Hand-over note after the customer visit

The customer builds misting lines, small reverse osmosis plants and wash stations. They want a stainless steel plunger pump driven directly by its own electric motor, delivered as one unit, and would take 3,000 a year. It is a middle-priced product: their buyers pay for long life but do compare prices.

What it has to do:
- Deliver at least 7 L/min at 70 bar. Their own regulator sets the pressure and sends surplus water back to the pump. Pressure can rise a tenth above the setting when a nozzle shuts.
- Take filtered or demineralised water up to 60 °C, from a flooded feed of up to 3.5 bar. It must clear its own air with the outlet open.
- Keep oil out of the water and water out of the oil.
- Run about four hours a day, with 3,000 hours before the drive end is opened. Water seals and valves may be changed sooner, on site, with the motor still bolted down.
- Let the user see the oil level, and change the oil without dismantling anything.

What it must fit:
- A bay 550 mm long, 300 mm wide and 300 mm high, under cover but splashed. Two people lift it in, so no more than 30 kg.
- Bases with four bolts at 123.8 x 127 mm.
- Pump and motor must each be replaceable alone, against the NEMA 56C motors that the customer stocks: pilot 114.3 mm, four 3/8-16 bolts on a 149.2 mm circle, shaft 15.875 mm with a 4.76 mm key, shaft height 88.9 mm.
- Pipes: 3/8 NPT for feed and delivery, 1/4 NPT for the returned water. Delivery must be possible from either end of the pump.
- Supply: 230 V, single phase, 60 Hz, through 1/2 in conduit.

# The design

## What 7 L/min at 70 bar asks

A pressure rise of a tenth gives 77 bar, so I size for 83 bar. A four-pole motor on 60 Hz turns at about 1,725 rpm, and direct drive gives the pump the same speed. I aim for 8.3 L/min swept, which leaves 16% for leakage and late valves. Hydraulic power at 83 bar is 8.3 MPa x 8.3 L/min / 60 = 1.15 kW. At 85% efficiency the shaft needs 1.35 kW, or 7.5 N m, so the motor is rated at 1.5 kW.

## Three small plungers

One plunger would carry the whole load and deliver nothing for half of each turn. Two at 180° still drop to zero flow twice a turn. Three at 120°, on rods as short as these, never fall more than about 18% below their peak. Three plungers of 18 mm with a 6.3 mm stroke sweep 3 x 254 mm² x 6.3 mm x 1,725 = 8.3 L/min. Each carries 254 mm² x 8.3 MPa = 2.1 kN.

## A crankshaft that slides over the motor shaft

A coupling in a bell housing needs room for two shaft ends of 52 mm. With a 296 mm motor and a 170 mm pump that makes about 570 mm, too long for the bay. A hollow crankshaft over the keyed motor shaft brings the unit to 466 mm.

The key then sets the crank's sizes. The keyway reaches 10.1 mm from the axis, so a bearing with a 20 mm bore would leave no wall. The drive bearing is therefore a 6205 with a 25 mm bore. Its shoulder is 31 mm, and an eccentric with 3.15 mm throw must enclose that: 31 + 6.3 = 37.3 mm, so the eccentrics are 38 mm. The nose end needs no bore and takes a 6204.

Because the necks lie inside the eccentrics' outline, connecting rods with closed eyes can be threaded along the shaft. Split rods would add three caps and their screws. The crankshaft is 42CrMo4, turned, hardened on the eccentrics and ground. The rods are die-cast A380, with both eyes bored and drilled for splash oil. The big eye sees about 2,112 N / (38 x 13 mm) = 4.3 MPa. The small eye only rocks on its pin, but sees 2,112 N / (10 x 10 mm) = 21 MPa.

Each rod drives a 10 mm pin in a 24 mm crosshead. At most 2.1 kN x 3.15/33 = 0.2 kN pushes sideways, and the crankcase bore takes it.

## Water through the plunger

Both valves could sit in the head, but that adds three more seats and a second row of passages. A low-pressure chamber behind the high-pressure seal is wanted anyway, to catch its leakage. I make that chamber the inlet. Water passes through six 2.8 mm holes in the plunger and lifts a disc on its face by up to 1.5 mm.

A shallow groove joins the holes under the disc. The spring's 1.1 N then acts against about 100 mm², so the disc opens at 0.11 bar. The holes alone, 37 mm², would need 0.30 bar, which is worse for clearing air.

The plunger is bought alumina, clamped on a 316 rod by an M6 nut. Hot steel grows more than ceramic, by about 18 mm x 40 K x 9 µm/m K = 0.006 mm, and the joint also settles. A conical spring washer, 0.95 mm high when free and 0.7 mm flat, follows that movement. The rod's shoulder bears on 32 mm²: 66 MPa from the water, about 140 MPa with the nut's clamp, against a yield of 205 MPa.

## Keeping oil and water apart

A single seal between them would hide its own failure. Each rod has an oil seal in the crankcase and a water seal in the inlet manifold. A notched acetal retainer keeps a gap between the two that drains to the outside.

## One clamped head

Inlet manifold, three adapters and discharge manifold are stacked and held by six M8 x 80 screws. At 83 bar the three 25 mm sealing bores push the head off with 3 x 491 mm² x 8.3 MPa = 12.2 kN. The screws, tightened to 4 kN each, hold 24 kN. O-rings of 1.5 mm in 1.15 mm glands are squeezed 23%.

Each discharge seat is pressed 0.02 mm tight into its adapter, so its seal does not depend on how the three lines share the clamp. The adapter's wall at the O-ring groove is 1.85 mm and sees 47 MPa from pressure. With the press fit I estimate 125 MPa at its mouth, still to be tested.

Wet metal is 316, except for the conical washers of stainless spring steel 301 and the stainless springs in the bought low-pressure seals. The manifolds are investment cast, since their crossing bores and bosses would waste much bar, then bored and threaded. Adapters, seats, spacers and discharge valves are turned. The spring cages are moulded in PPS-GF40.

## The motor round its bought core

A complete bought motor would save tooling. I build round a bought stator, rotor, governor and start switch to place the boxes and foot for this bay; the saving either way is not costed. The rolled steel shell is held between two die-cast shields by four through bolts. The terminal box sits on the head's side and reaches less far out than the head, so it adds no width. The capacitor box on top leans 11.5° away from the head.

Ten screws clamp only thin walls and cannot keep their preload by stretch, so serrated washers lock them.

## Processes at 3,000 a year

Crankcase, bearing cover, rods, shields and terminal box are die-cast, with draft and machining stock on their fits. Foot, fan cover and capacitor box lid are pressed; the capacitor box is cut and folded. Cap, plug and gauge are moulded, with their threads cut afterwards. Bearings, seals, O-rings, screws, capacitors and plungers are bought.

## Order of assembly

The nose bearing and its ring go in first. The farthest rod is pinned to its plunger rod, the crankshaft passes through it, and the other two rods are threaded on and pinned. The drive bearing and cover close the case. Oil seals, retainers and the inlet manifold follow, then plungers and inlet valves, then the loaded discharge head and its screws. The motor is built separately, and the pump slides onto its shaft. Two M6 holes take jacking screws that push the pump off again.

## Check against the brief

- **Flow and pressure:** 8.3 L/min swept. I expect 7.8 to 8.0 delivered at 83 bar; to be tested.
- **Returned water:** enters the inlet manifold. With all nozzles shut, 8.3 L/min x 7 MPa / 60 = 1 kW heats only the water in that loop. The customer must be asked how long this can last; a thermal relief valve isn't in the model yet.
- **Water at 60 °C, 3.5 bar feed, clearing air:** designed for, to be tested.
- **Oil and water apart:** a drained gap on each rod; seal wear to be tested.
- **3,000 hours:** at 70 bar the drive bearing's mean load is about 1.7 kN. With a 14 kN rating, (14/1.7)³ = 558 million turns, or 5,400 hours. The rod eyes have no bushes and A380 is not a true bearing alloy, so their life must be tested before release; eyes that wear out sooner need bushes.
- **Service:** met if the bay is open on the head's side, because the 80 mm screws are drawn out that way; the customer has yet to confirm that it is. The discharge head comes off outward after six screws, with the motor in place; the inlet manifold and its low-pressure seals follow once the three plungers are unscrewed. A worn discharge seat is changed with its adapter.
- **Oil:** met, with gauge, filler and drain plug. About 26 mL stays behind.
- **Bay:** met, 466 x 250 x 247 mm high in 550 x 300 x 300 mm.
- **Mass:** estimated at 24 to 26 kg, to be weighed.
- **Base, 56C face, ports, conduit:** met. The foot has holes at 123.8 x 127 mm. Pilot (114.3 mm), bolts (3/8-16 on 149.2 mm), shaft (15.875 mm, 4.76 mm key) and shaft height (88.9 mm) are as asked, so pump and motor can each be replaced alone. Feed is 3/8 NPT, return 1/4 NPT, and a 22 mm hole takes the 1/2 in conduit. There is a 3/8 NPT delivery port at each end.
- **Supply:** met, but the motor is wound for 230 V only.
- **Splashes:** gaskets and drains are fitted; to be tested.
- **Price:** not costed.

Two moulds also have shallow shut-off angles, about 1° on the seal retainer and 2.6° on the spring cage. They will wear sooner than the usual 3°, so the angles must be opened or the shut-offs made as hardened inserts before the moulds are ordered.

design.py (build123d, millimetres) builds the pieces and their assembly, and ends with product, the parts list, where each made piece names the folder of its shop programs. Its other words: bodies: what moves as one, the first standing still; joins: how the copies of a body hold; joints: a tree, each at 0 in the pose drawn; flexible: thin and springy; stops: copies that meet at the end of a range; loops: pins that close a linkage; springs: their two ends; cables: drawn only; order: each copy with the way it comes from, and how far; show: about six seconds of the product at work; stands: false if it is held, hung or bolted down; mounted: what a wall, door or bench holds; yearly: how many are made in a year; spec: the ratings, loads, sizes and flows of such a product. Part 1 of 3:

FILE: design.py
"""Stainless triplex plunger pump, 8.3 L/min at 83 bar, on the face of its 1.5 kW capacitor motor."""
from math import asin, cos, degrees, hypot, radians, sin, sqrt, tan

from build123d import *


# Pump frame: Z along the shaft from the motor's face, Y up, the head toward -X.
# Sections of round pieces are (diameter, z) points.
STOCK, DRAFT, END_PLAY, SQUEEZED = 0.5, 1, 0.2, 0.8
M4, M5 = dict(d=3.3, depth=12.5, tap=4, tap_depth=10), dict(d=4.2, depth=10.5, tap=5, tap_depth=8.5)
LOCK_M4, LOCK_M5 = (4.3, 8, 0.5), (5.3, 10, 0.6)  # DIN 6798 serrated washers lock the screws that clamp thin walls

# NEMA 56C face and shaft
SHAFT_HEIGHT, BOLT_CIRCLE, BOLT_D, BOLT_PITCH = 88.9, 149.2, 9.525, 25.4 / 16  # 3/8-16 UNC
PILOT_D, PILOT_H, SHAFT_D, SHAFT_L, SHAFT_STEP = 114.3, 3.2, 15.875, 52.3, 4.7
KEY, KEY_L, KEY_Z, KEY_FLOOR, KEYWAY_TOP = 4.76, 35, 31.5, 5.2, 10.1
BOLT_L, BOLT_THREAD = 41.3, 17.5
FLAT_WASHER_T, LOCK_WASHER_T = 2, 2.4

# Motor
SHELL_D, SHELL_L, SHIELD_L, SHIELD_D = 166, 218, 17, 165.4
MOTOR_L = SHELL_L + 2 * SHIELD_L
SHELL_T, SHELL_BORE, SHIELD_SPIGOT, REAR_BULGE = 3, 161.4, 22, 70
SHELL_FRONT, SHELL_BACK, ROLLED_BORE = -SHIELD_L, SHIELD_L - MOTOR_L, SHELL_D - 2 * SHELL_T
TIE_CIRCLE, NOTCH_ANGLE = 151, 97.5
TIE_L, TIE_BOSS = 250, 14  # through bolts
MOTOR_BEARING, BEARING_FLOOR, WAVE_T = (17, 40, 12), 2, 1.5  # 6203-2RS
FRONT_BEARING_Z, REAR_BEARING_Z = -BEARING_FLOOR - MOTOR_BEARING[2], BEARING_FLOOR + WAVE_T - MOTOR_L
MOTOR_JOURNAL, REAR_SHOULDER = MOTOR_BEARING[0] + 0.01, REAR_BEARING_Z + MOTOR_BEARING[2]
STACK_Z, STACK_L, WINDING_L, STATOR_BORE, AIR_GAP, CORE_TIGHT = -128, 100, 30, 90, 0.4, 0.04
STACK_FRONT, STACK_BACK = STACK_Z + STACK_L / 2, STACK_Z - STACK_L / 2
STATOR_SEAT, STATOR_SEAT_Z = 161, -88  # the stator slides in loose until its groove is on the pin
STATOR_PIN_D, STATOR_PIN_L, STATOR_PIN_ANGLE, STATOR_PIN_Z, STATOR_PIN_R = 4, 6, 75, -82, 76.9
SHAFT_BAR, ROTOR_BORE, GOVERNOR_BORE, GOVERNOR_L = 28, 25, 22, 24
GOVERNOR_Z, SWITCH_Z, SWITCH_SCREWS = -225, -20, [(40, 0), (-40, 0)]
FAN_D, FAN_Z, FAN_HUB, FAN_BORE, FAN_FLAT, BLADES, E_CLIP, SHAFT_TAIL = 146, -260, 20, 15, 6.5, 7, (12, 23, 1.3), -284
COWL_D, COWL_FRONT, COWL_L, COWL_R, COWL_FLAT, COWL_SCREW_Z, COWL_HOLE = 190, -237, 59, 24, 87.5, -244, 6
SHEET, BEND_R = 1.2, 1.2
FOLD, LUG_R = SHEET + BEND_R, COWL_D / 2 - SHEET - 0.15
FOOT, FOOT_T, FOOT_Z, FOOT_HOLE = 165, 3, -131.5, 8.7  # four of its holes are the NEMA 56H pattern, 123.8 x 127
FOOT_HOLES = [(side * x, FOOT_Z - z) for x, z in ((61.9, -65), (61.9, -166.6), (61.9, -192), (47.5, -71), (47.5, -198)) for side in (1, -1)]

# Capacitor box on top, terminal box at the side
TOP_BOX_W, TOP_BOX_L, TOP_BOX_H, TOP_BOX_Z, TOP_BOX_TILT = 120, 146, 149.5, -134, 11.5
PAD_T, PAD_ARC, PAD_L, SKIRT_ANGLE, LID_RIM, LID_SCREW_Y, BOX_SCREW_Z = 2, 100, 154, 40, 8, 141, 62
SEAT_R, LID_W, LID_L = SHELL_D / 2 + SQUEEZED * PAD_T, TOP_BOX_W + 2 * SHEET + 0.6, TOP_BOX_L + 4 * SHEET + 1.6
LID_CORNER_R, LID_EDGE_R, LID_EAR, LID_HOLE = 5, 3.6, (22, 7.5, 55), 5.2
SIDE_KNOCKOUT_Y, SIDE_KNOCKOUTS = 111.5, [(-51, 22), (-24, 22), (14, 28), (14, 11), (51, 22)]  # place, diameter
END_KNOCKOUT_Y, END_KNOCKOUTS = 118, [(-35, 28), (1, 11), (35, 22)]
SLIT, PIERCE_D, TAB_ANGLE = 0.15, 1, 20
CLINCH_D = 5.4
CAN_D, CAN_L, CAN_STUD, CAN_Y, CAN_Z = 45, 85, 12, 114, (-27, 27)  # capacitors
SIDE_BOX, SIDE_BOX_AT, SIDE_BOX_DEPTH, SIDE_LID, SIDE_GASKET = (95, 93), (-94, 19, -188.5), 36, 6.5, 1.5
SIDE_SCREWS = [(x * (SIDE_BOX[0] / 2 - 6.25), y * (SIDE_BOX[1] / 2 - 6.25)) for x, y in ((1, 1), (-1, 1), (-1, -1), (1, -1))]
SIDE_WALL, NECK_ANGLE, NECK_Z, NECK_SCREW_Z, STUD_H, STUDS = 3, 170, -200, 16, 15, [(-6, 27), (28, 0)]  # terminal block, earth
SHELL_SCREWS = [(angle, z + side * apart) for angle, z, apart in ((90 - TOP_BOX_TILT, TOP_BOX_Z, BOX_SCREW_Z), (NECK_ANGLE, NECK_Z, NECK_SCREW_Z))
                for side in (1, -1)]
SWITCH_TAGS, POLES = [(6, 35, 10), (-6, 35, 10)], [(12, 0, 14), (-12, 0, 14)]
CAN_TAGS = [(8, 0, CAN_L + 8), (-8, 0, CAN_L + 8)]
GROMMET_D, GROMMET_LIP, GROMMET_ROOM, GROMMETS = 12, 1.5, 19, [(104, -191), (NECK_ANGLE, NECK_Z)]  # angle, z

# Crank drive
PITCH, MIDDLE = 32, 79
BORE, STROKE = 18, 6.3
THROW = STROKE / 2
ROW = (-PITCH, 0, PITCH)
PHASES = (210, 330, 90)  # eccentrics, from the head toward the top
ECCENTRICS = [(-THROW * cos(radians(a)), THROW * sin(radians(a)), MIDDLE + x) for a, x in zip(PHASES, ROW)]
ECCENTRIC_D, ECCENTRIC_W, NECK_D, SHOULDER_D, RUNNING = 38, 16, 31, 26, 0.04
ECCENTRIC_LEADS = (1, 1, 6)  # the last cone finds its rod's eye before the nose journal meets the bearing
CRANK_START, CRANK_BORE_END, RUN_OUT_D, RUN_OUT_W = 7, 55, 21.5, 4
DRIVE_BEARING, DRIVE_BEARING_Z = (25, 52, 15), 19  # 6205
NOSE_BEARING, NOSE_BEARING_Z = (20, 47, 14), 135  # 6204
COLLAR_Z, CRANK_END = DRIVE_BEARING_Z + DRIVE_BEARING[2], NOSE_BEARING_Z + NOSE_BEARING[2]
DRIVE_JOURNAL, NOSE_JOURNAL, DRIVE_SEAT = DRIVE_BEARING[0] + 0.01, NOSE_BEARING[0] + 0.01, DRIVE_BEARING[1] + 0.01  # k5, k5, H7
COVER_FLOOR = DRIVE_BEARING_Z - 0.4  # the drive bearing floats, the nose bearing locates
CRANK_DRILL, CRANK_BORE, KEYWAY_W = 15.5, SHAFT_D + 0.025, KEY + 0.02  # takes the keyed 5/8 in NEMA 56C shaft
TRACK_D, TRACK_LEAD, TRACK_Z = 24.9, 22.5, 10  # seal's track, under the bearing's bore, with the DIN 3760 lead-in
CLIP_D, CLIP_T, CLIP_GROOVE = 49.5, 1.75, 1.85  # DIN 472 47
CONROD_L, BIG_EYE_D, BIG_EYE_W, SMALL_EYE_D, SMALL_EYE_W = 33, 47, 14, 16, 10
PIN_D, PIN_L, PIN_PLAY, PIN_FLOOR, PIN_STEP_D = 10, 19, 0.03, 10, 8  # the pin floats between a step and a circlip
PIN_CLIP_D, PIN_CLIP_T, PIN_GROOVE, PIN_CLIP_Z = 10.4, 1, 1.1, PIN_L + 0.1  # DIN 472 10
OIL_HOLE = 3

# Crankcase
FLANGE, FLANGE_T, FLANGE_CORNERS = 133, 22, 165
RIM, WALL, SCREW_THREAD, SCREW_HOLE = 2.8, 4, 18, 21
WEDGE_W, WEDGE_RISE, WEDGE_RUN = 68, 11, 30
SLOT_W, SLOT_L = 11.2, 9.6
BARREL_D, NOSE_D, NOSE_Z, TIP_D, TIP_Z, BOSS_D, BOSS_Z = 100.5, 94, 140, 66, 154, 41, 158
RIB_H, RIB_STEP, RIB_SHORT, RIB_LONG = 4, 18, 106, 136
FLAT_Y, FILLER_Z, PLUG_THREAD, GAUGE_THREAD, FINE = 42.5, 134, 20, 27, 1.5  # M20x1.5, M27x1.5
SPOT_FACE_D = 36
HEAD_FACE, BLOCK_L, BLOCK_H, SCREW_Y = 76.5, 107, 60.4, 22.5
PLATE_W, PLATE_R, PLATE_END_R, PLATE_AT, PLATE_Y = 21, 48, 6, (-57, MIDDLE), 30.1
SEAL_BORE, SEAL_BORE_DEPTH, VENT_ANGLE = 26, 21, 55
COVER_SEAT, COVER_T, COVER_D, SPIGOT_D, SPIGOT_END = 13.5, 4, 100, 94, 18
COVER_CIRCLE, COVER_ANGLES = 119, (60, 180, 300)
JACK_CIRCLE, JACK_ANGLES = 122, (90, 270)  # M6 jacking screws pass the pilot and bear on the motor's face
M6_THREADS = (17.5, 11, 17.5, 14.5, 14.5)
REGISTER_D, REGISTER_DEPTH, SEAT_FACE_D, SPIGOT_BORE_END, GUIDE_END = PILOT_D + 0.05, 4, 106, 18.3, 26
SHAFT_SEAL, SHAFT_SEAL_Z, COVER_BACK = (25, 40, 7), 9, 5
CORD, GROOVE_W, GROOVE_DEPTH, LEAD_IN = 1.5, 2.1, 1.15, 0.87  # O-ring glands

# Plunger line: z runs outward from the crank; the rod's sizes count from its pin
CROSSHEAD_D, CROSSHEAD_BACK, CROSSHEAD_FRONT = 24, -8, 18
POCKET, POCKET_FLOOR, VENT_D, VENT_Y = (11, 19.5, 3.2), 9, 2.5, 8
ROD_D, ROD_NECK, ROD_NECK_D, ROD_SHOULDER, STEM_D, ROD_THREAD, ROD_TIP = 12, 50, 9.4, 58, 6, 83, 94.5
PLUNGER_L, PASSAGES, PASSAGE_D, PASSAGE_CIRCLE = 18, 6, 2.8, 12.2
FACE_GROOVE = (9.6, 14.8, 1)  # joins the passages under the inlet valve, which so opens at 0.11 bar
DISC_D, DISC_BORE, VALVE_T, INLET_LIFT, SPACER_D, SPACER_L = 17, 8, 2, 1.5, 9.2, 9
WASHER_T, SEAL_WASHER, OIL_SEAL, RETAINER_L = 1.6, (16, 25.7, 1), (12, 26, 7), 7.7
ROD_WASHER = (6.2, 12.5, 0.7)  # DIN 2093 disc spring; keeps the ceramic clamped when hot water lengthens the stem
LOW_SEAL, HIGH_SEAL = (12, 22, 6), (18, 25, 5)
INLET_SPRING = dict(wire=0.7, outer=11.5, active_coils=3, free_length=9, fitted_length=SPACER_L - VALVE_T)
OUTLET_SPRING = dict(wire=0.8, outer=10, active_coils=5, free_length=15, fitted_length=11)

# Head: the ports are 3/8-18 NPT and the bypass 1/4-18 NPT, to ASME B1.20.1
INLET_X, OUTLET_X, HEAD_END, BYPASS_Z = 89.7, 138.4, 154.7, 126.7
NPT_38, NPT_14 = (15.926, 12, 14), (12.487, 11, 10.5)  # pitch diameter at the face, length, drill
NPT_PITCH, NPT_TAPER, NPT_H, PORT_EDGE = 25.4 / 18, 1 / 16, 0.98, 0.6  # the standard allows a thread 0.974 to 1.129 high
PORT_D, INLET_END, OUTLET_END = 25.6, 61, 56
GALLERY_D, OUTLET_HOLE, BYPASS_D, BYPASS_DROP, BYPASS_BORE = 10, 20, 21, 23, 6
BODY_D, INLET_L, INLET_TUBE, OUTLET_TUBE = 35, 31.5, 18, 21
INLET_SPIGOT, INLET_SPIGOT_D, CHAMBER_D, CHAMBER_END, THROAT_D = 5, SEAL_BORE - 0.08, 20, 18.5, 18.3
COLLAR_D, COLLAR_L = 30, 12
ADAPTER_D, ADAPTER_SPIGOT, ADAPTER_LAND, ADAPTER_BORE = 25, 6.5, 2.2, 19
ADAPTER_L = COLLAR_L + 2 * ADAPTER_SPIGOT
SEAT_T, SEAT_L, SEAT_BOSS, SEAT_BORE = 3, 5.5, 16, 12
SEAT_SPIGOT_D, SEAT_SPIGOT_L = ADAPTER_BORE + 0.02, 6  # pressed into the adapter, which holds and seals the seat
CLAMP_GAP = 0.2  # the discharge manifold clears the collars, so the head screws clamp the seats
VALVE_D, VALVE_L, OUTLET_LIFT, CAGE_L, CAGE_ROOM, CAGE_TOP = 15, 4, 2, 17.3, 21, 14
GATE_FLAT = CAGE_ROOM / 2 - 1  # flat on the cage's foot that keeps the gate's vestige clear of the pocket
TAB, TAB_L = 7, 2  # square on the cage that keeps its windows in line with the gallery
EAR_W, EAR_T, EAR_X, EAR_HOLE = 16, 10, 141, 8.5
HEX, HEX_H, GASKET_T, GASKET_FITTED = 29, 7.5, 2, 1.7
PLUG_L, GAUGE_L = 8, 9

# Places along the plunger line, from the shaft's axis
WASHER_X = HEAD_FACE - SEAL_BORE_DEPTH
ADAPTER_X = HEAD_FACE + INLET_L - ADAPTER_SPIGOT
SEAT_X = ADAPTER_X + ADAPTER_L
OUTLET_FACE = SEAT_X - ADAPTER_SPIGOT + CLAMP_GAP
INLET_AXIS, OUTLET_AXIS, BYPASS_X = INLET_X - HEAD_FACE, OUTLET_X - OUTLET_FACE, BYPASS_Z - MIDDLE
SEAL_FLOOR, SEAT_FLOOR = INLET_L - ADAPTER_SPIGOT - HIGH_SEAL[2], SEAT_X + SEAT_T - OUTLET_FACE
CAGE_FLOOR = SEAT_FLOOR + END_PLAY + CAGE_L

HEAD = Pos(0, 0, MIDDLE) * Rot(0, -90, 0)
IN_ROW = [Pos(x, 0) for x in ROW]
HEAD_SCREWS = [(x, y) for y in (SCREW_Y, -SCREW_Y) for x in ROW]
TOP, BOTTOM, RIGHT, LEFT, FLIP = Rot(-90, 0, 0), Rot(90, 0, 0), Rot(0, 90, 0), Rot(0, -90, 0), Rot(180, 0, 0)
FILLER, DRAIN = (Pos(0, 0, FILLER_Z) * side * Pos(0, 0, FLAT_Y) for side in (TOP, BOTTOM))
PIN = LEFT * Pos(0, 0, -PIN_FLOOR)
CUT = Mode.SUBTRACT


def on_circle(d, angles):
    return [(d / 2 * cos(radians(a)), d / 2 * sin(radians(a))) for a in angles]


BOLTS = on_circle(BOLT_CIRCLE, range(45, 360, 90))
COVER_SCREWS, JACKS = on_circle(COVER_CIRCLE, COVER_ANGLES), on_circle(JACK_CIRCLE, JACK_ANGLES)
M6_HOLES = COVER_SCREWS + JACKS


def turned(section, mode=Mode.ADD):
    """Revolves (diameter, z) points about Z at the current locations; a third number rounds that corner."""
    with BuildPart() as body:
        with BuildSketch(Plane.XZ):
            Polygon(*[(p[0] / 2, p[1]) for p in section], align=None)
            for d, z, radius in (p for p in section if len(p) == 3):
                fillet(vertices().sort_by_distance((d / 2, z, 0))[0], radius)
        revolve()
    add(body.part, mode=mode)


def round_bar(d, z0, z1, mode=Mode.ADD, draft=0):
    """A cylinder of d at z0 that narrows by its draft toward z1."""
    turned([(0, z0), (d, z0), (d - 2 * abs(z1 - z0) * tan(radians(draft)), z1), (0, z1)], mode)


def drilled(d, top, depth, tap=None, mode=CUT):
    """A hole from z = top downward that ends in the drill's point; tap is its thread's (diameter, depth)."""
    mouth = [(tap[0], top), (tap[0], top - tap[1]), (d, top - tap[1])] if tap else [(d, top)]
    turned([(0, top), *mouth, (d, top - depth), (0, top - depth - d / 2 * tan(radians(20)))], mode)


def tapped(hole):
    drilled(hole["d"], 0, hole["depth"], (hole["tap"], hole["tap_depth"]))


def revolved(section):
    with BuildPart() as piece:
        turned(section)
    return piece.part


def ring(bore, outside, width):
    return revolved([(bore, 0), (outside, 0), (outside, width), (bore, width)])


# ---------------------------------------------------------------- crankcase

def flange(inset, front, draft):
    """The motor flange with its three stiffening wedges, or the hollow behind it."""
    with BuildPart() as plate:
        with BuildSketch(Plane.XY.offset(-STOCK)):
            Rectangle(FLANGE - 2 * inset, FLANGE - 2 * inset)
        extrude(amount=front + STOCK, taper=draft)
        edge = FLANGE / 2 - inset - (front + STOCK) * tan(radians(draft))
        for turn in (-90, 0, 90):
            for rise, run, width in ((0, 0, WEDGE_W), (WEDGE_RISE, WEDGE_RUN, WEDGE_W - 1)):
                with BuildSketch(Plane.XY.offset(front + rise)):
                    Rectangle(edge - run, width - 2 * inset, rotation=turn, align=(Align.MIN, Align.CENTER))
            loft(ruled=True)
        round_bar(FLANGE_CORNERS - 2 * inset, -STOCK, 40, Mode.INTERSECT, draft)
    return plate.part


def rib(end):
    """A cooling rib on top of the barrel, which runs out at z = end."""
    with BuildPart() as fin:
        for z, height in ((FLANGE_T - 1, RIB_H), (end - 6, RIB_H), (end, -0.3)):
            top = height + (BARREL_D + (NOSE_D - BARREL_D) * (z - FLANGE_T) / (NOSE_Z - FLANGE_T)) / 2
            half = [(x + (end - z) / 200, top - y) for x, y in ((0.75, 0), (1.55, RIB_H - 0.25), (4, RIB_H + 0.6))]
            with BuildSketch(Plane.XY.offset(z)):
                Polygon(*half[::-1], *[(-x, y) for x, y in half], align=None)
                fillet(vertices().group_by(Axis.Y)[1], 1.2)
        loft(ruled=True)
    return fin.part


def crankcase_outside():
    """The casting before it is cored."""
    with BuildPart() as block:  # crosshead block
        front, end = -HEAD_FACE - STOCK, MIDDLE + BLOCK_L / 2
        for z, x in ((FLANGE_T - 1, 1 - FLANGE / 2), (end - BLOCK_L, front), (end, front)):
            with BuildSketch(Plane.XY.offset(z)):
                Rectangle(-x, BLOCK_H + (end - z) / 50, align=(Align.MAX, Align.CENTER))
        loft(ruled=True)
        fillet(edges().filter_by(Axis.X).group_by(Axis.Z)[-1], 2)
    with BuildPart() as case:
        turned([(0, FLANGE_T - 1), (BARREL_D, FLANGE_T - 1), (NOSE_D, NOSE_Z, 4), (TIP_D, TIP_Z, 3), (BOSS_D + 1, TIP_Z, 1.5),
                (BOSS_D, BOSS_Z + STOCK, 1.5), (0, BOSS_Z + STOCK)])
        add(block.part)
        fillet(case.edges(Select.NEW).filter_by_position(Axis.Z, FLANGE_T, NOSE_Z), 3)
        with Locations(FILLER, DRAIN):
            round_bar(37, -12, 2, draft=9)
        for side, lean in ((1, 0.6), (-1, -0.6)):  # flats for filler and drain
            with BuildSketch(Pos(0, side * (FLAT_Y + STOCK), FILLER_Z) * Rot(lean - side * 90, 0, 0)), Locations((0, -side * 10)):
                Circle(35)
            extrude(amount=8, taper=-15, mode=CUT)
        add(flange(0, FLANGE_T, DRAFT))
        fillet(case.edges(Select.NEW), 1.5)
        short, long = rib(RIB_SHORT), rib(RIB_LONG)
        add([Rot(0, 0, angle - 90) * (short if 45 < abs(angle) < 135 else long) for angle in range(-135, 136, RIB_STEP)])
    return case.part

def crankcase_room():
    """What the main core forms: crank chamber, hollow flange and bolt slots"""
    with BuildPart() as hollow:
        add(flange(RIM, FLANGE_T - WALL, 1.5))
        with BuildSketch(Plane.XY.offset(-STOCK)), Locations((3 - FLANGE / 2, 0)):
            Rectangle(8, 19)  # window for the cover's third ear
        extrude(amount=COVER_SEAT, taper=2)
        with BuildSketch(Plane.XY.offset(-STOCK)), Locations((0, 3 - FLANGE / 2)):
            Rectangle(10, 8)  # weep notch
        extrude(amount=3.5, taper=2)
        with Locations(*JACKS):
            round_bar(7.2, -STOCK, COVER_SEAT, draft=1.5)
        with BuildSketch(Plane.XY.offset(COVER_SEAT)), Locations((-54, 0)):
            RectangleRounded(18, 55, 2)  # behind the crosshead block
        extrude(amount=13, taper=2)
        round_bar(COVER_D + 2, COVER_SEAT - STOCK, 40, CUT, -3)
        with Locations(*M6_HOLES):
            round_bar(12, COVER_SEAT - STOCK, 40, CUT, -3)
        for hole, end in zip(M6_HOLES, (24, 26.5, 24, 21.5, 21.5)):
            with Locations(hole):
                round_bar(4.6, COVER_SEAT - STOCK, end, draft=2)
        with BuildSketch(Plane.XY.offset(-STOCK)), PolarLocations(BOLT_CIRCLE / 2, 4, 45):
            SlotCenterToCenter(2 * SLOT_L, SLOT_W + 2 * RIM)
        extrude(amount=FLANGE_T, taper=-1.5, mode=CUT)
    with BuildPart() as room:
        seat = NOSE_BEARING[1] - 2 * STOCK
        turned([(0, 10), (SPIGOT_D - 0.7, 10), (NOSE_D - 2 * WALL, NOSE_Z - 1.5, 2), (TIP_D - 3, TIP_Z - WALL, 1.5),
                (56, TIP_Z - WALL, 1.5), (54.8, NOSE_BEARING_Z - 5, 1), (seat + 0.4, NOSE_BEARING_Z - 5),
                (seat - 0.5, CRANK_END - STOCK, 0.8), (41, CRANK_END - STOCK), (40, CRANK_END + 1.5, 1),
                (GAUGE_THREAD + 2.5, CRANK_END + 1.5), (GAUGE_THREAD - 2.5, CRANK_END + 4), (GAUGE_THREAD - 3, BOSS_Z + STOCK), (0, BOSS_Z + STOCK)])
        for side in (1, -1):
            with BuildSketch(Plane.XY.offset(COLLAR_Z + 3)), Locations((-41, side * 12.4)):
                RectangleRounded(25, 4, 1)  # ledges that carry the crosshead guides on past the pins
            extrude(amount=115, taper=-0.6, mode=CUT)
            with BuildSketch(Plane.XY.offset(RIB_SHORT)), Locations((0, side * (FLAT_Y + 2))):
                Rectangle(70, 14)  # wall behind the flats
            extrude(amount=50, taper=-2, mode=CUT)
        add(hollow.part)
        with BuildSketch(Plane.XY.offset(-STOCK)), PolarLocations((BOLT_CIRCLE - SLOT_L) / 2, 4, 45):
            SlotCenterToCenter(SLOT_L, SLOT_W)
        extrude(amount=FLANGE_T + STOCK, taper=DRAFT)
    return room.part


def crankcase_pockets():
    """What the slide forms in the crosshead block."""
    top = HEAD_FACE + STOCK
    with BuildPart() as cores:
        with Locations(*HEAD_SCREWS):
            round_bar(6.3, top, top - 31.5, draft=DRAFT)
        with BuildSketch(Plane.XY.offset(top)):
            with GridLocations(PITCH, 2 * SCREW_Y - 1.5, 2, 2):
                Rectangle(17.5, 12)
            with GridLocations(89.5, 2 * SCREW_Y - 1.5, 2, 2):
                Rectangle(11, 12)
        extrude(amount=-36, taper=DRAFT)
        fillet([edge for edge in edges() if edge.length > 35], 2)
        with Locations(HEAD.inverse()):
            turned([(0, FLANGE_T), (BARREL_D, FLANGE_T), (NOSE_D, NOSE_Z), (0, NOSE_Z)], CUT)
        with Locations(*IN_ROW):
            turned([(0, top), (SEAL_BORE - 0.6, top), (SEAL_BORE - 1.5, WASHER_X + STOCK), (CROSSHEAD_D - 0.8, WASHER_X + STOCK),
                    (CROSSHEAD_D - 1.3, 47.5, 1), (0, 47.5)])
        with GridLocations(PITCH, 20, 4, 2):
            round_bar(6, top, top - 28.5, draft=DRAFT)
        with BuildSketch(Plane.XY.offset(top)):
            with GridLocations(99, 0, 2, 1):
                SlotOverall(9, 3, rotation=90)
        extrude(amount=-11, taper=2)
        with BuildSketch(Plane.XY.offset(top)), Locations(*IN_ROW), PolarLocations(17, 2, VENT_ANGLE):
            Rectangle(12, 3.6)  # vent and drain of the gap between the seals
        extrude(amount=-10, taper=3)
        with BuildSketch(Plane.XY.offset(top)), GridLocations(PITCH, BLOCK_H - 2, 2, 2):
            Rectangle(6, 6)  # drip notches
        extrude(amount=-3, taper=5)
    return HEAD * cores.part


def make_crankcase():
    with BuildPart() as case:
        add(crankcase_outside())
        add([crankcase_room(), crankcase_pockets()], mode=CUT)
        with BuildPart(mode=CUT):  # machined along the shaft
            turned([(0, -1), (2 * FLANGE, -1), (2 * FLANGE, 0), (REGISTER_D, 0), (REGISTER_D, REGISTER_DEPTH), (0, REGISTER_DEPTH)])
            turned([(0, 10), (SEAT_FACE_D, 10), (SEAT_FACE_D, COVER_SEAT), (SPIGOT_D + 1, COVER_SEAT), (SPIGOT_D, COVER_SEAT + LEAD_IN),
                    (SPIGOT_D, SPIGOT_BORE_END), (0, SPIGOT_BORE_END)])
            for (x, y), thread_length in zip(M6_HOLES, M6_THREADS):
                with Locations(Pos(x, y, COVER_SEAT) * FLIP):
                    drilled(5, 1, thread_length + 3, (6, thread_length + 1), Mode.ADD)
            with Locations(*COVER_SCREWS):
                round_bar(16, 10, COVER_SEAT)
            round_bar(NOSE_BEARING[1], NOSE_BEARING_Z - 6, CRANK_END)
            round_bar(CLIP_D, NOSE_BEARING_Z - CLIP_GROOVE, NOSE_BEARING_Z)
            turned([(0, CRANK_END), (GAUGE_THREAD, CRANK_END), (GAUGE_THREAD, BOSS_Z - LEAD_IN), (GAUGE_THREAD + 1, BOSS_Z), (TIP_D, BOSS_Z),
                    (TIP_D, BOSS_Z + 1), (0, BOSS_Z + 1)])
        with BuildPart(mode=CUT):  # machined from top, bottom and head side
            with Locations(FILLER, DRAIN):
                turned([(0, -10), (PLUG_THREAD, -10), (PLUG_THREAD, 0), (SPOT_FACE_D, 0), (SPOT_FACE_D, 2), (0, 2)])
            with BuildSketch(Plane.XZ.offset(-PLATE_Y)):  # oval seat of the name plate
                for side, mode in ((1, Mode.ADD), (-1, Mode.INTERSECT)):
                    with Locations(PLATE_AT), Locations((side * (PLATE_R - PLATE_W / 2), 0)):
                        Circle(PLATE_R, mode=mode)
                fillet(vertices().sort_by_distance(PLATE_AT)[-2:], PLATE_END_R)
            extrude(amount=-2)
            with Locations(HEAD):
                round_bar(BLOCK_L + BLOCK_H, HEAD_FACE, HEAD_FACE + 1)
                with Locations(*IN_ROW):
                    turned([(0, GUIDE_END), (CROSSHEAD_D, GUIDE_END), (CROSSHEAD_D, WASHER_X), (SEAL_BORE, WASHER_X),
                            (SEAL_BORE, HEAD_FACE - LEAD_IN), (SEAL_BORE + 1, HEAD_FACE), (0, HEAD_FACE)])
                with Locations(*HEAD_SCREWS):
                    drilled(6.8, HEAD_FACE, SCREW_HOLE, (8, SCREW_THREAD), Mode.ADD)
    return case.part


COVER_GROOVE = COVER_SEAT + 1.1


def cover_casting():
    back, seal, seat = COVER_SEAT - COVER_T, SHAFT_SEAL[1] - 2 * STOCK, DRIVE_BEARING[1] - 2 * STOCK
    with BuildPart() as gusset:
        for z, length, width in ((SPIGOT_END - 1, 12, 3), (COLLAR_Z - 3, 6, 2.4)):
            with BuildSketch(Plane.XY.offset(z)), Locations((26.4, 0)):
                RectangleRounded(length, width, 1, align=(Align.MIN, Align.CENTER))
        loft(ruled=True)
    with BuildPart() as cover:
        with BuildSketch(Plane.XY.offset(back)), PolarLocations(COVER_CIRCLE / 2 - 8, 3, COVER_ANGLES[0]):
            SlotCenterToCenter(16, 13)
        extrude(amount=COVER_T + STOCK, taper=2)
        round_bar(SPIGOT_D, back, SPIGOT_END, CUT)
        turned([(31, COVER_BACK), (47, COVER_BACK, 1), (48, SPIGOT_END - WALL, 1.5), (85, SPIGOT_END - WALL, 1.5), (86, back, 1), (COVER_D, back),
                (COVER_D - 0.3, COVER_SEAT + STOCK), (SPIGOT_D + 1, COVER_SEAT + STOCK, 0.8), (SPIGOT_D + 0.7, SPIGOT_END),
                (60.5, SPIGOT_END, 1.5), (59.5, COLLAR_Z, 1), (seat + 0.4, COLLAR_Z), (seat - 0.4, COVER_FLOOR + STOCK, 0.8),
                (seal + 0.4, COVER_FLOOR + STOCK), (seal - 0.4, SHAFT_SEAL_Z + STOCK, 0.8), (30.5, SHAFT_SEAL_Z + STOCK)])
        with PolarLocations(0, 6, 30):
            add(gusset.part)
        fillet(cover.edges(Select.NEW), 1)
        split(bisect_by=Plane((COVER_D / 2 - 0.4, 0, back), z_dir=(-1, 0, -0.02)))  # land for the gate
    return cover.part


COVER_BORES = [(DRIVE_SEAT + 1, COLLAR_Z), (DRIVE_SEAT, COLLAR_Z - 1), (DRIVE_SEAT, COVER_FLOOR), (45, COVER_FLOOR),
               (SHAFT_SEAL[1], COVER_FLOOR - 2), (SHAFT_SEAL[1], SHAFT_SEAL_Z), (29, SHAFT_SEAL_Z)]
COVER_SPIGOT = [(SPIGOT_D - 0.7, SPIGOT_END), (SPIGOT_D - 0.06, SPIGOT_END - 0.6), (SPIGOT_D - 0.06, COVER_SEAT), (FLANGE + 1, COVER_SEAT)]


def gland(bore, z):
    """Cuts the groove of an O-ring that seals in a bore."""
    add(Pos(0, 0, z) * ring(bore - 2 * GROOVE_DEPTH, bore + 1, GROOVE_W), mode=CUT)


def make_bearing_cover():
    with BuildPart() as cover:
        add(cover_casting())
        turned([(29, COLLAR_Z), *COVER_BORES], CUT)
        turned([*COVER_SPIGOT, (FLANGE + 1, SPIGOT_END)], CUT)
        gland(SPIGOT_D, COVER_GROOVE)
        with Locations(*COVER_SCREWS):
            round_bar(6.6, 0, SPIGOT_END, CUT)
    return cover.part


# ---------------------------------------------------------------- crank drive

def eccentric(z, lead):
    """Section of a rod's journal, with a cone at each end for the closed eyes to pass."""
    d, land = ECCENTRIC_D - RUNNING, ECCENTRIC_W / 2 - 1
    return [(d - lead / 2, z + land + lead), (d, z + land), (d, z - land), (d - 0.5, z - land - 1)]


def make_crankshaft():
    with BuildPart() as shaft:
        turned([(0, CRANK_START), (TRACK_LEAD, CRANK_START), (TRACK_D, TRACK_Z), (TRACK_D, DRIVE_BEARING_Z - 1), (DRIVE_JOURNAL, DRIVE_BEARING_Z),
                (DRIVE_JOURNAL, COLLAR_Z, 0.4), (NECK_D, COLLAR_Z), (NECK_D, MIDDLE + PITCH), (SHOULDER_D, MIDDLE + PITCH), (SHOULDER_D, NOSE_BEARING_Z),
                (NOSE_JOURNAL, NOSE_BEARING_Z, 0.4), (NOSE_JOURNAL, CRANK_END - 1.5), (NOSE_JOURNAL - 1.2, CRANK_END), (0, CRANK_END)])
        for (x, y, z), lead in zip(ECCENTRICS, ECCENTRIC_LEADS):
            section = eccentric(z, lead)
            with Locations((x, y)):
                turned([(0, section[0][1]), *section, (0, section[-1][1])])
        with Locations(FLIP):
            drilled(CRANK_DRILL, 0, CRANK_BORE_END)
        round_bar(CRANK_BORE, 0, CRANK_BORE_END - 1, CUT)
        round_bar(RUN_OUT_D, CRANK_BORE_END - RUN_OUT_W, CRANK_BORE_END, CUT)
        Box(KEYWAY_TOP, KEYWAY_W, CRANK_BORE_END - 1, align=(Align.MIN, Align.CENTER, Align.MIN), mode=CUT)
    return shaft.part


def conrod_casting():
    with BuildPart() as rod:
        with BuildSketch():
            Polygon((-15, 9), (-CONROD_L, 5), (-CONROD_L, -5), (-15, -9), align=None)
        extrude(amount=3.5, taper=3)
        round_bar(BIG_EYE_D, 0, BIG_EYE_W / 2, draft=2)
        fillet(rod.edges(Select.NEW).filter_by_position(Axis.Z, 1, 4), 1)
        turned([(0, 0), (ECCENTRIC_D - 1.3, 0), (ECCENTRIC_D - 0.7, BIG_EYE_W / 2 - 0.8), (ECCENTRIC_D + 1.2, BIG_EYE_W / 2), (0, BIG_EYE_W / 2)], CUT)
        with Locations((-CONROD_L, 0)):
            round_bar(SMALL_EYE_D, 0, SMALL_EYE_W / 2, draft=2)
            round_bar(PIN_D - 1.3, 0, SMALL_EYE_W / 2, CUT, -3)
        mirror(about=Plane.XY)
    return rod.part


OIL_HOLES = [Pos(x, 0) * side * Pos(0, 0, d / 2) for x, d in ((0, BIG_EYE_D), (-CONROD_L, SMALL_EYE_D)) for side in (TOP, BOTTOM)]  # across the load


def make_connecting_rod():
    with BuildPart() as rod:
        add(conrod_casting())
        Hole(ECCENTRIC_D / 2)
        with Locations((-CONROD_L, 0)):
            Hole(PIN_D / 2)
        with Locations(*OIL_HOLES):
            round_bar(OIL_HOLE, -6, 1, CUT)
    return rod.part


def make_crosshead_pin():
    with BuildPart() as pin:
        round_bar(PIN_D - PIN_PLAY, 0, PIN_L)
        chamfer(edges().filter_by(GeomType.CIRCLE), 0.4)
        with Locations((0, 0, PIN_L)):
            tapped(M5)  # for the rod that puts it in and draws it out
    return pin.part


def make_plunger_rod():
    head = CROSSHEAD_D - RUNNING
    with BuildPart() as rod:
        turned([(0, CROSSHEAD_BACK), (head - 1, CROSSHEAD_BACK), (head, CROSSHEAD_BACK + 0.5), (head, CROSSHEAD_FRONT - 0.5), (head - 1, CROSSHEAD_FRONT),
                (ROD_D, CROSSHEAD_FRONT, 0.4), (ROD_D, ROD_NECK), (ROD_NECK_D, ROD_NECK + 4), (ROD_NECK_D, ROD_SHOULDER), (STEM_D, ROD_SHOULDER, 0.4),
                (STEM_D, ROD_TIP - 0.7), (STEM_D - 1.4, ROD_TIP), (0, ROD_TIP)])
        with BuildSketch(Plane.XY.offset(CROSSHEAD_BACK)):
            RectangleRounded(*POCKET)
        extrude(amount=POCKET_FLOOR - CROSSHEAD_BACK, mode=CUT)
        fillet(rod.edges(Select.LAST).group_by(Axis.Z)[-1], 0.5)
        with Locations((0, VENT_Y), (0, -VENT_Y)):
            round_bar(VENT_D, 0, CROSSHEAD_FRONT, CUT)
        with Locations(PIN):
            Hole(PIN_STEP_D / 2)
            round_bar(PIN_D, 0, CROSSHEAD_D, CUT)
            round_bar(PIN_CLIP_D, PIN_CLIP_Z, PIN_CLIP_Z + PIN_GROOVE, CUT)
    return rod.part


# ---------------------------------------------------------------- wet end

STEM_HOLE = STEM_D + 0.1


def make_plunger():
    with BuildPart() as plunger:
        turned([(STEM_HOLE, 0.4), (STEM_HOLE + 0.8, 0), (BORE - 1, 0), (BORE, 1.2), (BORE, PLUNGER_L - 0.2), (BORE - 0.4, PLUNGER_L), (STEM_HOLE, PLUNGER_L)])
        add(Pos(0, 0, PLUNGER_L) * FLIP * ring(*FACE_GROOVE), mode=CUT)
        with PolarLocations(PASSAGE_CIRCLE / 2, PASSAGES):
            Hole(PASSAGE_D / 2)
    return plunger.part


def make_inlet_valve():
    return ring(DISC_BORE, DISC_D, VALVE_T)


SPACER = [(DISC_BORE - 0.1, 0), (DISC_BORE - 0.1, VALVE_T + INLET_LIFT), (SPACER_D, VALVE_T + INLET_LIFT), (SPACER_D, SPACER_L)]


def make_spacer():
    return revolved([(STEM_HOLE, 0), *SPACER, (STEM_HOLE, SPACER_L)])


def spring(wire, outer, fitted_length, **_):
    return ring(outer - 2 * wire, outer, fitted_length)


def make_inlet_spring():
    return spring(**INLET_SPRING)


def make_discharge_spring():
    return spring(**OUTLET_SPRING)


ADAPTER_END = [(ADAPTER_D - 0.7, 0), (ADAPTER_D - 0.06, 0.7), (ADAPTER_D - 0.06, ADAPTER_SPIGOT),
               (COLLAR_D - 0.6, ADAPTER_SPIGOT), (COLLAR_D, ADAPTER_SPIGOT + 0.3)]
ADAPTER_GROOVES = (ADAPTER_LAND, ADAPTER_L - ADAPTER_LAND - GROOVE_W)


def make_valve_adapter():
    with BuildPart() as adapter:
        turned([(ADAPTER_BORE, 0), *ADAPTER_END, *[(d, ADAPTER_L - z) for d, z in ADAPTER_END[::-1]],
                (ADAPTER_BORE + 1, ADAPTER_L), (ADAPTER_BORE, ADAPTER_L - 0.5)])
        for z in ADAPTER_GROOVES:
            gland(ADAPTER_D, z)
    return adapter.part


SEAT_D = ADAPTER_D - 0.1
SEAT = [(SEAT_BOSS - 0.7, SEAT_L), (SEAT_BOSS - 0.2, SEAT_L - 0.5), (SEAT_BOSS - 0.2, SEAT_T), (SEAT_D, SEAT_T)]
SEAT_THROAT = [(15, -SEAT_SPIGOT_L), (15, 0.5), (SEAT_BORE, 3.5)]


def make_valve_seat():
    return revolved([(SEAT_BORE, SEAT_L), *SEAT, (SEAT_D, 0), (SEAT_SPIGOT_D, 0, 0.4), (SEAT_SPIGOT_D, 1 - SEAT_SPIGOT_L),
                     (SEAT_SPIGOT_D - 0.5, -SEAT_SPIGOT_L), *SEAT_THROAT])


VALVE = [(7.4, VALVE_L), (8, VALVE_L - 0.3), (8, VALVE_T), (VALVE_D, VALVE_T), (VALVE_D, 0)]


def make_discharge_valve():
    return revolved([(0, VALVE_L), *VALVE, (0, 0)])


def cage_room():
    """Inside the cage: the bore that the seat centres, the valve's guide, the spring's pocket and the post that stops the valve."""
    valve = SEAT_L - SEAT_T - END_PLAY
    roof, post = valve + VALVE_T + OUTLET_SPRING["fitted_length"], valve + VALVE_L + OUTLET_LIFT
    return revolved([(0, 0), (SEAT_BOSS, 0), (SEAT_BOSS, valve), (VALVE_D + 0.4, 9), (10.6, roof), (7.6, roof), (7, post), (0, post)])


def make_spring_cage():
    with BuildPart() as cage:
        turned([(0, 0), (CAGE_ROOM - 0.6, 0), (19.4, 10), (CAGE_TOP - 0.6, CAGE_L), (0, CAGE_L)])
        split(bisect_by=Plane((GATE_FLAT, 0, 0), z_dir=(-1, 0, -tan(radians(DRAFT)))))
        with BuildSketch(Plane.XY.offset(CAGE_L)):
            RectangleRounded(TAB, TAB, 0.6)
        extrude(amount=TAB_L, taper=DRAFT)
        add(cage_room(), mode=CUT)
        round_bar(4, CAGE_L + TAB_L, CAGE_L - 7, CUT, 2)
        with BuildSketch(Plane.XY.offset(2.5)), PolarLocations(9, 4):
            Rectangle(7, 8)
        extrude(amount=CAGE_L, taper=-DRAFT, mode=CUT)
    return cage.part


def retainer_room():
    """The bore and three notches, one of which lies over the drain."""
    with BuildPart() as room:
        round_bar(19.4, 0, RETAINER_L, draft=DRAFT)
        with PolarLocations(0, 3, 180), Locations(Pos(0, 0, -0.5) * RIGHT):
            round_bar(9, 5, 15)
        round_bar(SEAL_BORE - 0.3, 0, RETAINER_L, Mode.INTERSECT, DRAFT)
    return room.part


def make_seal_retainer():
    room = retainer_room()
    with BuildPart() as retainer:
        round_bar(SEAL_BORE - 0.3, 0, RETAINER_L, draft=DRAFT)
        with BuildSketch(), Locations((SEAL_BORE / 2, 0)):
            Rectangle(3, 2)  # key in the vent slot
        extrude(amount=3, taper=DRAFT)
        add(room, mode=CUT)
    return retainer.part


def make_seal_washer():
    return ring(*SEAL_WASHER)


INLET_PORT, BYPASS = Pos(0, 0, INLET_AXIS) * RIGHT, Pos(BYPASS_X, 0, INLET_AXIS) * BOTTOM

OUTLET_PORTS = [Pos(0, 0, OUTLET_AXIS) * side for side in (RIGHT, LEFT)]


def npt_core(pitch_d, length):
    """Section of a port's taper bore, from the lead-in chamfer to a pitch past the thread."""
    return [(pitch_d + NPT_H + 0.6, 0), *[(pitch_d - NPT_H - depth * NPT_TAPER, -depth) for depth in (1.3, length + NPT_PITCH)]]


def pipe_port(size, boss, face, depth=None):
    """Faces and chamfers a boss at z = face, and cuts its taper thread."""
    pitch_d, length, drill = size
    core, major = npt_core(pitch_d, length), pitch_d + NPT_H
    with Locations((0, 0, face)):
        turned([(0, 1), (boss + 1, 1), (boss + 1, -PORT_EDGE - 0.5), (boss - 2 * PORT_EDGE, 0), *core, (0, core[-1][1])], CUT)
        turned([(0, 0), (major, 0), (major - length * NPT_TAPER, -length), (0, -length)], CUT)
        drilled(drill, 0, depth or length + NPT_PITCH)


def inlet_casting():
    back, front = -INLET_SPIGOT - STOCK, INLET_L + STOCK
    with BuildPart() as body:
        with Locations(*IN_ROW):
            turned([(0, back), (SEAL_BORE + 1, back), (SEAL_BORE + 1, -STOCK, 0.8), (30, -STOCK), (30, 14, 1.5), (BODY_D, 16, 1.5), (BODY_D, front), (0, front)])
        with Locations(INLET_PORT):
            round_bar(INLET_TUBE, -PITCH, PITCH)
            round_bar(PORT_D, PITCH, INLET_END + STOCK)
        fillet(body.edges(Select.NEW), 0.8)
        with Locations(BYPASS):
            round_bar(BYPASS_D, 0, BYPASS_DROP + STOCK)
        with Locations(*IN_ROW):
            turned([(0, back), (CHAMBER_D, back), (CHAMBER_D, CHAMBER_END, 0.8), (THROAT_D - 0.9, CHAMBER_END), (THROAT_D - 0.9, SEAL_FLOOR + STOCK),
                    (ADAPTER_D - 1.2, SEAL_FLOOR + STOCK, 0.8), (ADAPTER_D - 1.2, front), (0, front)], CUT)
    return body.part


def make_inlet_manifold():
    with BuildPart() as body:
        add(inlet_casting())
        split(bisect_by=Plane.XY.offset(INLET_L), keep=Keep.BOTTOM)
        split(bisect_by=Plane.XY.offset(-INLET_SPIGOT))
        with Locations(*IN_ROW):
            add(Pos(0, 0, -INLET_SPIGOT) * ring(INLET_SPIGOT_D, PITCH - 1, INLET_SPIGOT), mode=CUT)
            round_bar(LOW_SEAL[1], -INLET_SPIGOT, LOW_SEAL[2] - INLET_SPIGOT, CUT)
            turned([(0, 0), (THROAT_D, 0), (THROAT_D, SEAL_FLOOR), (ADAPTER_D, SEAL_FLOOR), (ADAPTER_D, INLET_L - LEAD_IN),
                    (ADAPTER_D + 1, INLET_L), (0, INLET_L)], CUT)
        with Locations(INLET_PORT):
            pipe_port(NPT_38, PORT_D, INLET_END)
            drilled(GALLERY_D, INLET_END, INLET_END + PITCH)
        with Locations(BYPASS):
            pipe_port(NPT_14, BYPASS_D, BYPASS_DROP)
            drilled(BYPASS_BORE, BYPASS_DROP, BYPASS_DROP)
    return body.part


def valve_pocket():
    shoulder, floor = SEAT_FLOOR - STOCK, CAGE_FLOOR - STOCK
    with BuildPart() as pocket:
        turned([(0, -STOCK), (ADAPTER_D - 1.2, -STOCK), (ADAPTER_D - 1.2, shoulder), (CAGE_ROOM, shoulder), (CAGE_ROOM, floor, 3), (0, floor)])
        with BuildSketch(Plane.XY.offset(floor)):
            RectangleRounded(TAB + 0.6, TAB + 0.6, 0.6)
        extrude(amount=TAB_L + 2 * STOCK)
        fillet(edges().group_by(Axis.Z)[-1], 0.5)
    return pocket.part


def discharge_casting():
    nub, pocket = HEAD_END - OUTLET_FACE, valve_pocket()
    with BuildPart() as ears:
        with BuildSketch(Plane.XY.offset(EAR_X - OUTLET_FACE)), Locations(*IN_ROW):
            SlotCenterToCenter(2 * SCREW_Y, EAR_W, rotation=90)
        extrude(amount=-EAR_T)
        fillet(edges().filter_by(Axis.Z, reverse=True), 0.8)
    with BuildPart() as body:
        with Locations(*IN_ROW):
            turned([(0, -STOCK), (BODY_D, -STOCK), (BODY_D, 10, 8), (30.4, 16, 8), (30, nub - 5.5, 7), (10, nub - 1.6), (9, nub, 0.8), (0, nub)])
        with Locations(OUTLET_PORTS[0]):
            round_bar(OUTLET_TUBE, -PITCH, PITCH)
        fillet(body.edges(Select.NEW), 1.5)
        with Locations(*OUTLET_PORTS):
            round_bar(PORT_D, PITCH, OUTLET_END + STOCK)
        fillet(body.edges(Select.NEW), 2)
        add(ears.part)
        with Locations(*IN_ROW):
            add(pocket, mode=CUT)
    return body.part


def make_discharge_manifold():
    with BuildPart() as body:
        add(discharge_casting())
        split(bisect_by=Plane.XY)
        with Locations(*IN_ROW):
            turned([(0, 0), (ADAPTER_D + 1, 0), (ADAPTER_D, LEAD_IN), (ADAPTER_D, SEAT_FLOOR), (CAGE_TOP, SEAT_FLOOR),
                    (CAGE_TOP, CAGE_FLOOR), (0, CAGE_FLOOR)], CUT)
        with Locations(*HEAD_SCREWS):
            round_bar(EAR_HOLE, 0, EAR_X - OUTLET_FACE, CUT)
        with Locations(*OUTLET_PORTS):
            pipe_port(NPT_38, PORT_D, OUTLET_END, OUTLET_HOLE)
            round_bar(GALLERY_D, 0, OUTLET_END, CUT)
    return body.part


# ---------------------------------------------------------------- oil fittings

PLUG_RING, PLUG_GROOVE, RELIEF, RELIEF_END = (PLUG_THREAD, 2), 1.5, 2, -0.15
CAP_ROOM = [(0, -PLUG_L), (14.6, -PLUG_L), (14.1, 16, 3), (2, 16), (1.6, 18.5), (0, 18.5)]  # ends in the vent


def threaded_shank(d, length):
    """Section from the chamfered tip to the relief under the head."""
    return [(d - RELIEF, -length), (d, RELIEF / 2 - length), (d, -FINE), (d - RELIEF, -FINE), (d - RELIEF, RELIEF_END), (d, RELIEF_END)]


def plug_body():
    """Hexagon and threaded shank, with the O-ring's groove under the head."""
    with BuildPart() as plug:
        with BuildSketch():
            RegularPolygon(HEX / 2, 6, major_radius=False, rotation=30)
            fillet(vertices(), 1)
        extrude(amount=HEX_H, taper=DRAFT)
        chamfer(edges().group_by(Axis.Z)[-1], 0.5)
        round_bar(PLUG_THREAD + 5.8, 0, PLUG_GROOVE, CUT)
        turned([(0, -PLUG_L), *threaded_shank(PLUG_THREAD, PLUG_L), (PLUG_THREAD, PLUG_GROOVE), (0, PLUG_GROOVE)])
    return plug.part


def make_filler_cap():
    with BuildPart() as cap:
        add(plug_body())
        turned([(0, HEX_H), (23.4, HEX_H), (23, 18.5, 6), (0, 18.5)])
        turned(CAP_ROOM, CUT)
    return cap.part


def make_drain_plug():
    with BuildPart() as plug:
        add(plug_body())
        round_bar(14.4, -PLUG_L, 2, CUT, DRAFT)
        round_bar(23, HEX_H, 4.5, CUT, 5)
    return plug.part


def make_sight_gauge():
    with BuildPart() as gauge:
        turned([(20.6, -GAUGE_L), *threaded_shank(GAUGE_THREAD, GAUGE_L), (GAUGE_THREAD, 0), (GAUGE_THREAD + 0.3, 0), (GAUGE_THREAD + 0.5, 2),
                (29.4, 2), (29.6, 0), (35, 0), (34.9, 2), (33, 6, 1.5), (21, 6), (20.4, 10.5, 2), (5, 10.5), (4.6, 10.2), (0, 10.2), (0, 8),
                (15.9, 8, 1), (16.2, 3.3, 0.8), (20.1, 3.3, 0.8)])
        with BuildSketch(Plane.XY.offset(3.5)), PolarLocations(16.6, 4):
            Rectangle(5, 3.6)  # spanner notches
        extrude(amount=3, taper=-3, mode=CUT)
    return gauge.part


GASKET = (GAUGE_THREAD + 0.2, 35, GASKET_T)


def make_gauge_gasket():
    return ring(*GASKET)


# ---------------------------------------------------------------- motor

REAR = Pos(0, 0, -MOTOR_L) * Rot(0, 180, 0)
TIES, TIE_BOSSES = (on_circle(d, range(0, 360, 90)) for d in (TIE_CIRCLE, TIE_CIRCLE + 3))
KEYSEAT = Pos(KEY_FLOOR, 0, KEY_Z) * RIGHT


def radial(angle, z, radius=SHELL_D / 2):
    """A place on a cylinder about Z that looks outward."""
    return Rot(0, 0, angle) * Pos(radius, 0, z) * RIGHT


LUGS = [radial(angle, -MOTOR_L - COWL_SCREW_Z, LUG_R) for angle in range(45, 360, 90)]
COWL_SCREWS = [radial(angle, COWL_SCREW_Z - COWL_FRONT, COWL_D / 2) for angle in range(45, 360, 90)]
COWL_DRAINS = [Pos(x, -COWL_FLAT, -23) * BOTTOM for x in (-22, 22)]
GRILLE_HOLE, GRILLE = 7.5, [(x, y) for x in range(-65, 66, 10) for y in range(-55, 66, 10) if 20 < hypot(x, y) < 72]
FRONT_BORES = [(SHELL_BORE + 1, SHELL_FRONT), (SHELL_BORE, SHELL_FRONT - 1), (SHELL_BORE, STATOR_SEAT_Z + 2), (STATOR_SEAT, STATOR_SEAT_Z),
               (STATOR_SEAT, STACK_BACK), (ROLLED_BORE, STACK_BACK)]
REAR_BORE = [(SHELL_BORE, SHELL_BACK), (SHELL_BORE, SHELL_BACK + 6), (ROLLED_BORE, SHELL_BACK + 6)]


def make_motor_shell():
    with BuildPart() as shell:
        turned([(SHELL_D, SHELL_BACK), (SHELL_D, SHELL_FRONT), *FRONT_BORES, *REAR_BORE[::-1]])
        for holes, d in ((SHELL_SCREWS, M5["tap"]), (GROMMETS, GROMMET_D), ([(STATOR_PIN_ANGLE, STATOR_PIN_Z)], STATOR_PIN_D)):
            with Locations(*[radial(*hole) for hole in holes]):
                round_bar(d, -5, 1, CUT)
    return shell.part


def foot_form():
    """The block whose top is the foot's top, and the skin of one thickness on it."""
    with BuildPart() as form:
        with BuildSketch(Plane.XY.offset(FOOT_T)):
            Rectangle(FOOT + 40, FOOT + 40)
        extrude(amount=-20)
        with BuildSketch(Plane.XZ):  # saddle
            Polygon((-40, FOOT_T), (40, FOOT_T), (20, 11), (-20, 11), align=None)
        extrude(amount=FOOT / 2 + 20, both=True)
        for z, size in ((FOOT_T, (148, 70, 16)), (18, (60, 34, 9))):  # cross rib
            with BuildSketch(Plane.XY.offset(z)), Locations((0, -16)):
                RectangleRounded(*size)
        loft(ruled=True)
        with Locations(Pos(0, 0, SHAFT_HEIGHT) * TOP):
            round_bar(SHELL_D, -FOOT, FOOT, CUT)
        fillet([edge for edge in edges() if edge.center().length < FOOT / 2 + 15], 6)
    sides = [face for face in form.faces() if face.normal_at().Z < 0.1]
    return form.part, offset(form.part, -FOOT_T, sides, Kind.INTERSECTION)


def make_motor_foot():
    _, skin = foot_form()
    with BuildPart() as foot:
        add(skin)
        with BuildSketch(Plane.XY.offset(-1)):
            RectangleRounded(FOOT, FOOT, 8)
            with Locations(*FOOT_HOLES):
                Circle(FOOT_HOLE / 2, mode=CUT)
        extrude(amount=30, mode=Mode.INTERSECT)
    return foot.part


def shield_room(bulge, bosses):
    """Inside an end shield, round the bearing's hub and the (places, diameter, z) of its bosses"""
    seat, back = MOTOR_BEARING[1] - 2 * STOCK, PILOT_H - WALL
    with BuildPart() as room:
        turned([(0, -30), (157.4, -30), (157.4, -SHIELD_SPIGOT), (156, -WALL, 1.5), (bulge - 6, -WALL, 1), (bulge - 8, back, 1), (50, back, 1.5),
                (48.5, -SHIELD_L, 1), (seat + 0.5, -SHIELD_L), (seat - 0.5, -BEARING_FLOOR - STOCK, 0.8), (33, -BEARING_FLOOR - STOCK),
                (32.5, back, 0.8), (0, back)])
        for places, d, z in [(TIE_BOSSES, 12.5, -TIE_BOSS), *bosses]:
            with Locations(*places):
                round_bar(d, z, PILOT_H, CUT, -2)
    return room.part


def shield_outside(bulge, stock):
    shoulder, spigot = -SHIELD_L - STOCK, SHELL_BORE + 2 * STOCK
    return revolved([(18.2, PILOT_H + stock), (bulge + 0.7, PILOT_H + stock), (bulge + 1, stock, 0.8), (SHIELD_D - 0.6, stock, 1.5), (SHIELD_D, shoulder),
                     (spigot, shoulder, 0.8), (spigot - 0.3, -SHIELD_SPIGOT), (20, -SHIELD_SPIGOT)])


SHIELD_RABBET = [(SHELL_BORE - 1, -SHIELD_SPIGOT), (SHELL_BORE - 0.1, 0.5 - SHIELD_SPIGOT), (SHELL_BORE - 0.1, -SHIELD_L), (COWL_D, -SHIELD_L)]
SHIELD_SEAT = [(MOTOR_BEARING[1] + 1, -SHIELD_L), (MOTOR_BEARING[1] + 0.01, 0.5 - SHIELD_L), (MOTOR_BEARING[1] + 0.01, -BEARING_FLOOR), (31, -BEARING_FLOOR)]
C_FACE = [(PILOT_D - 1, PILOT_H), (PILOT_D - RUNNING, PILOT_H - 0.5), (PILOT_D - RUNNING, 0), (SHELL_D, 0)]
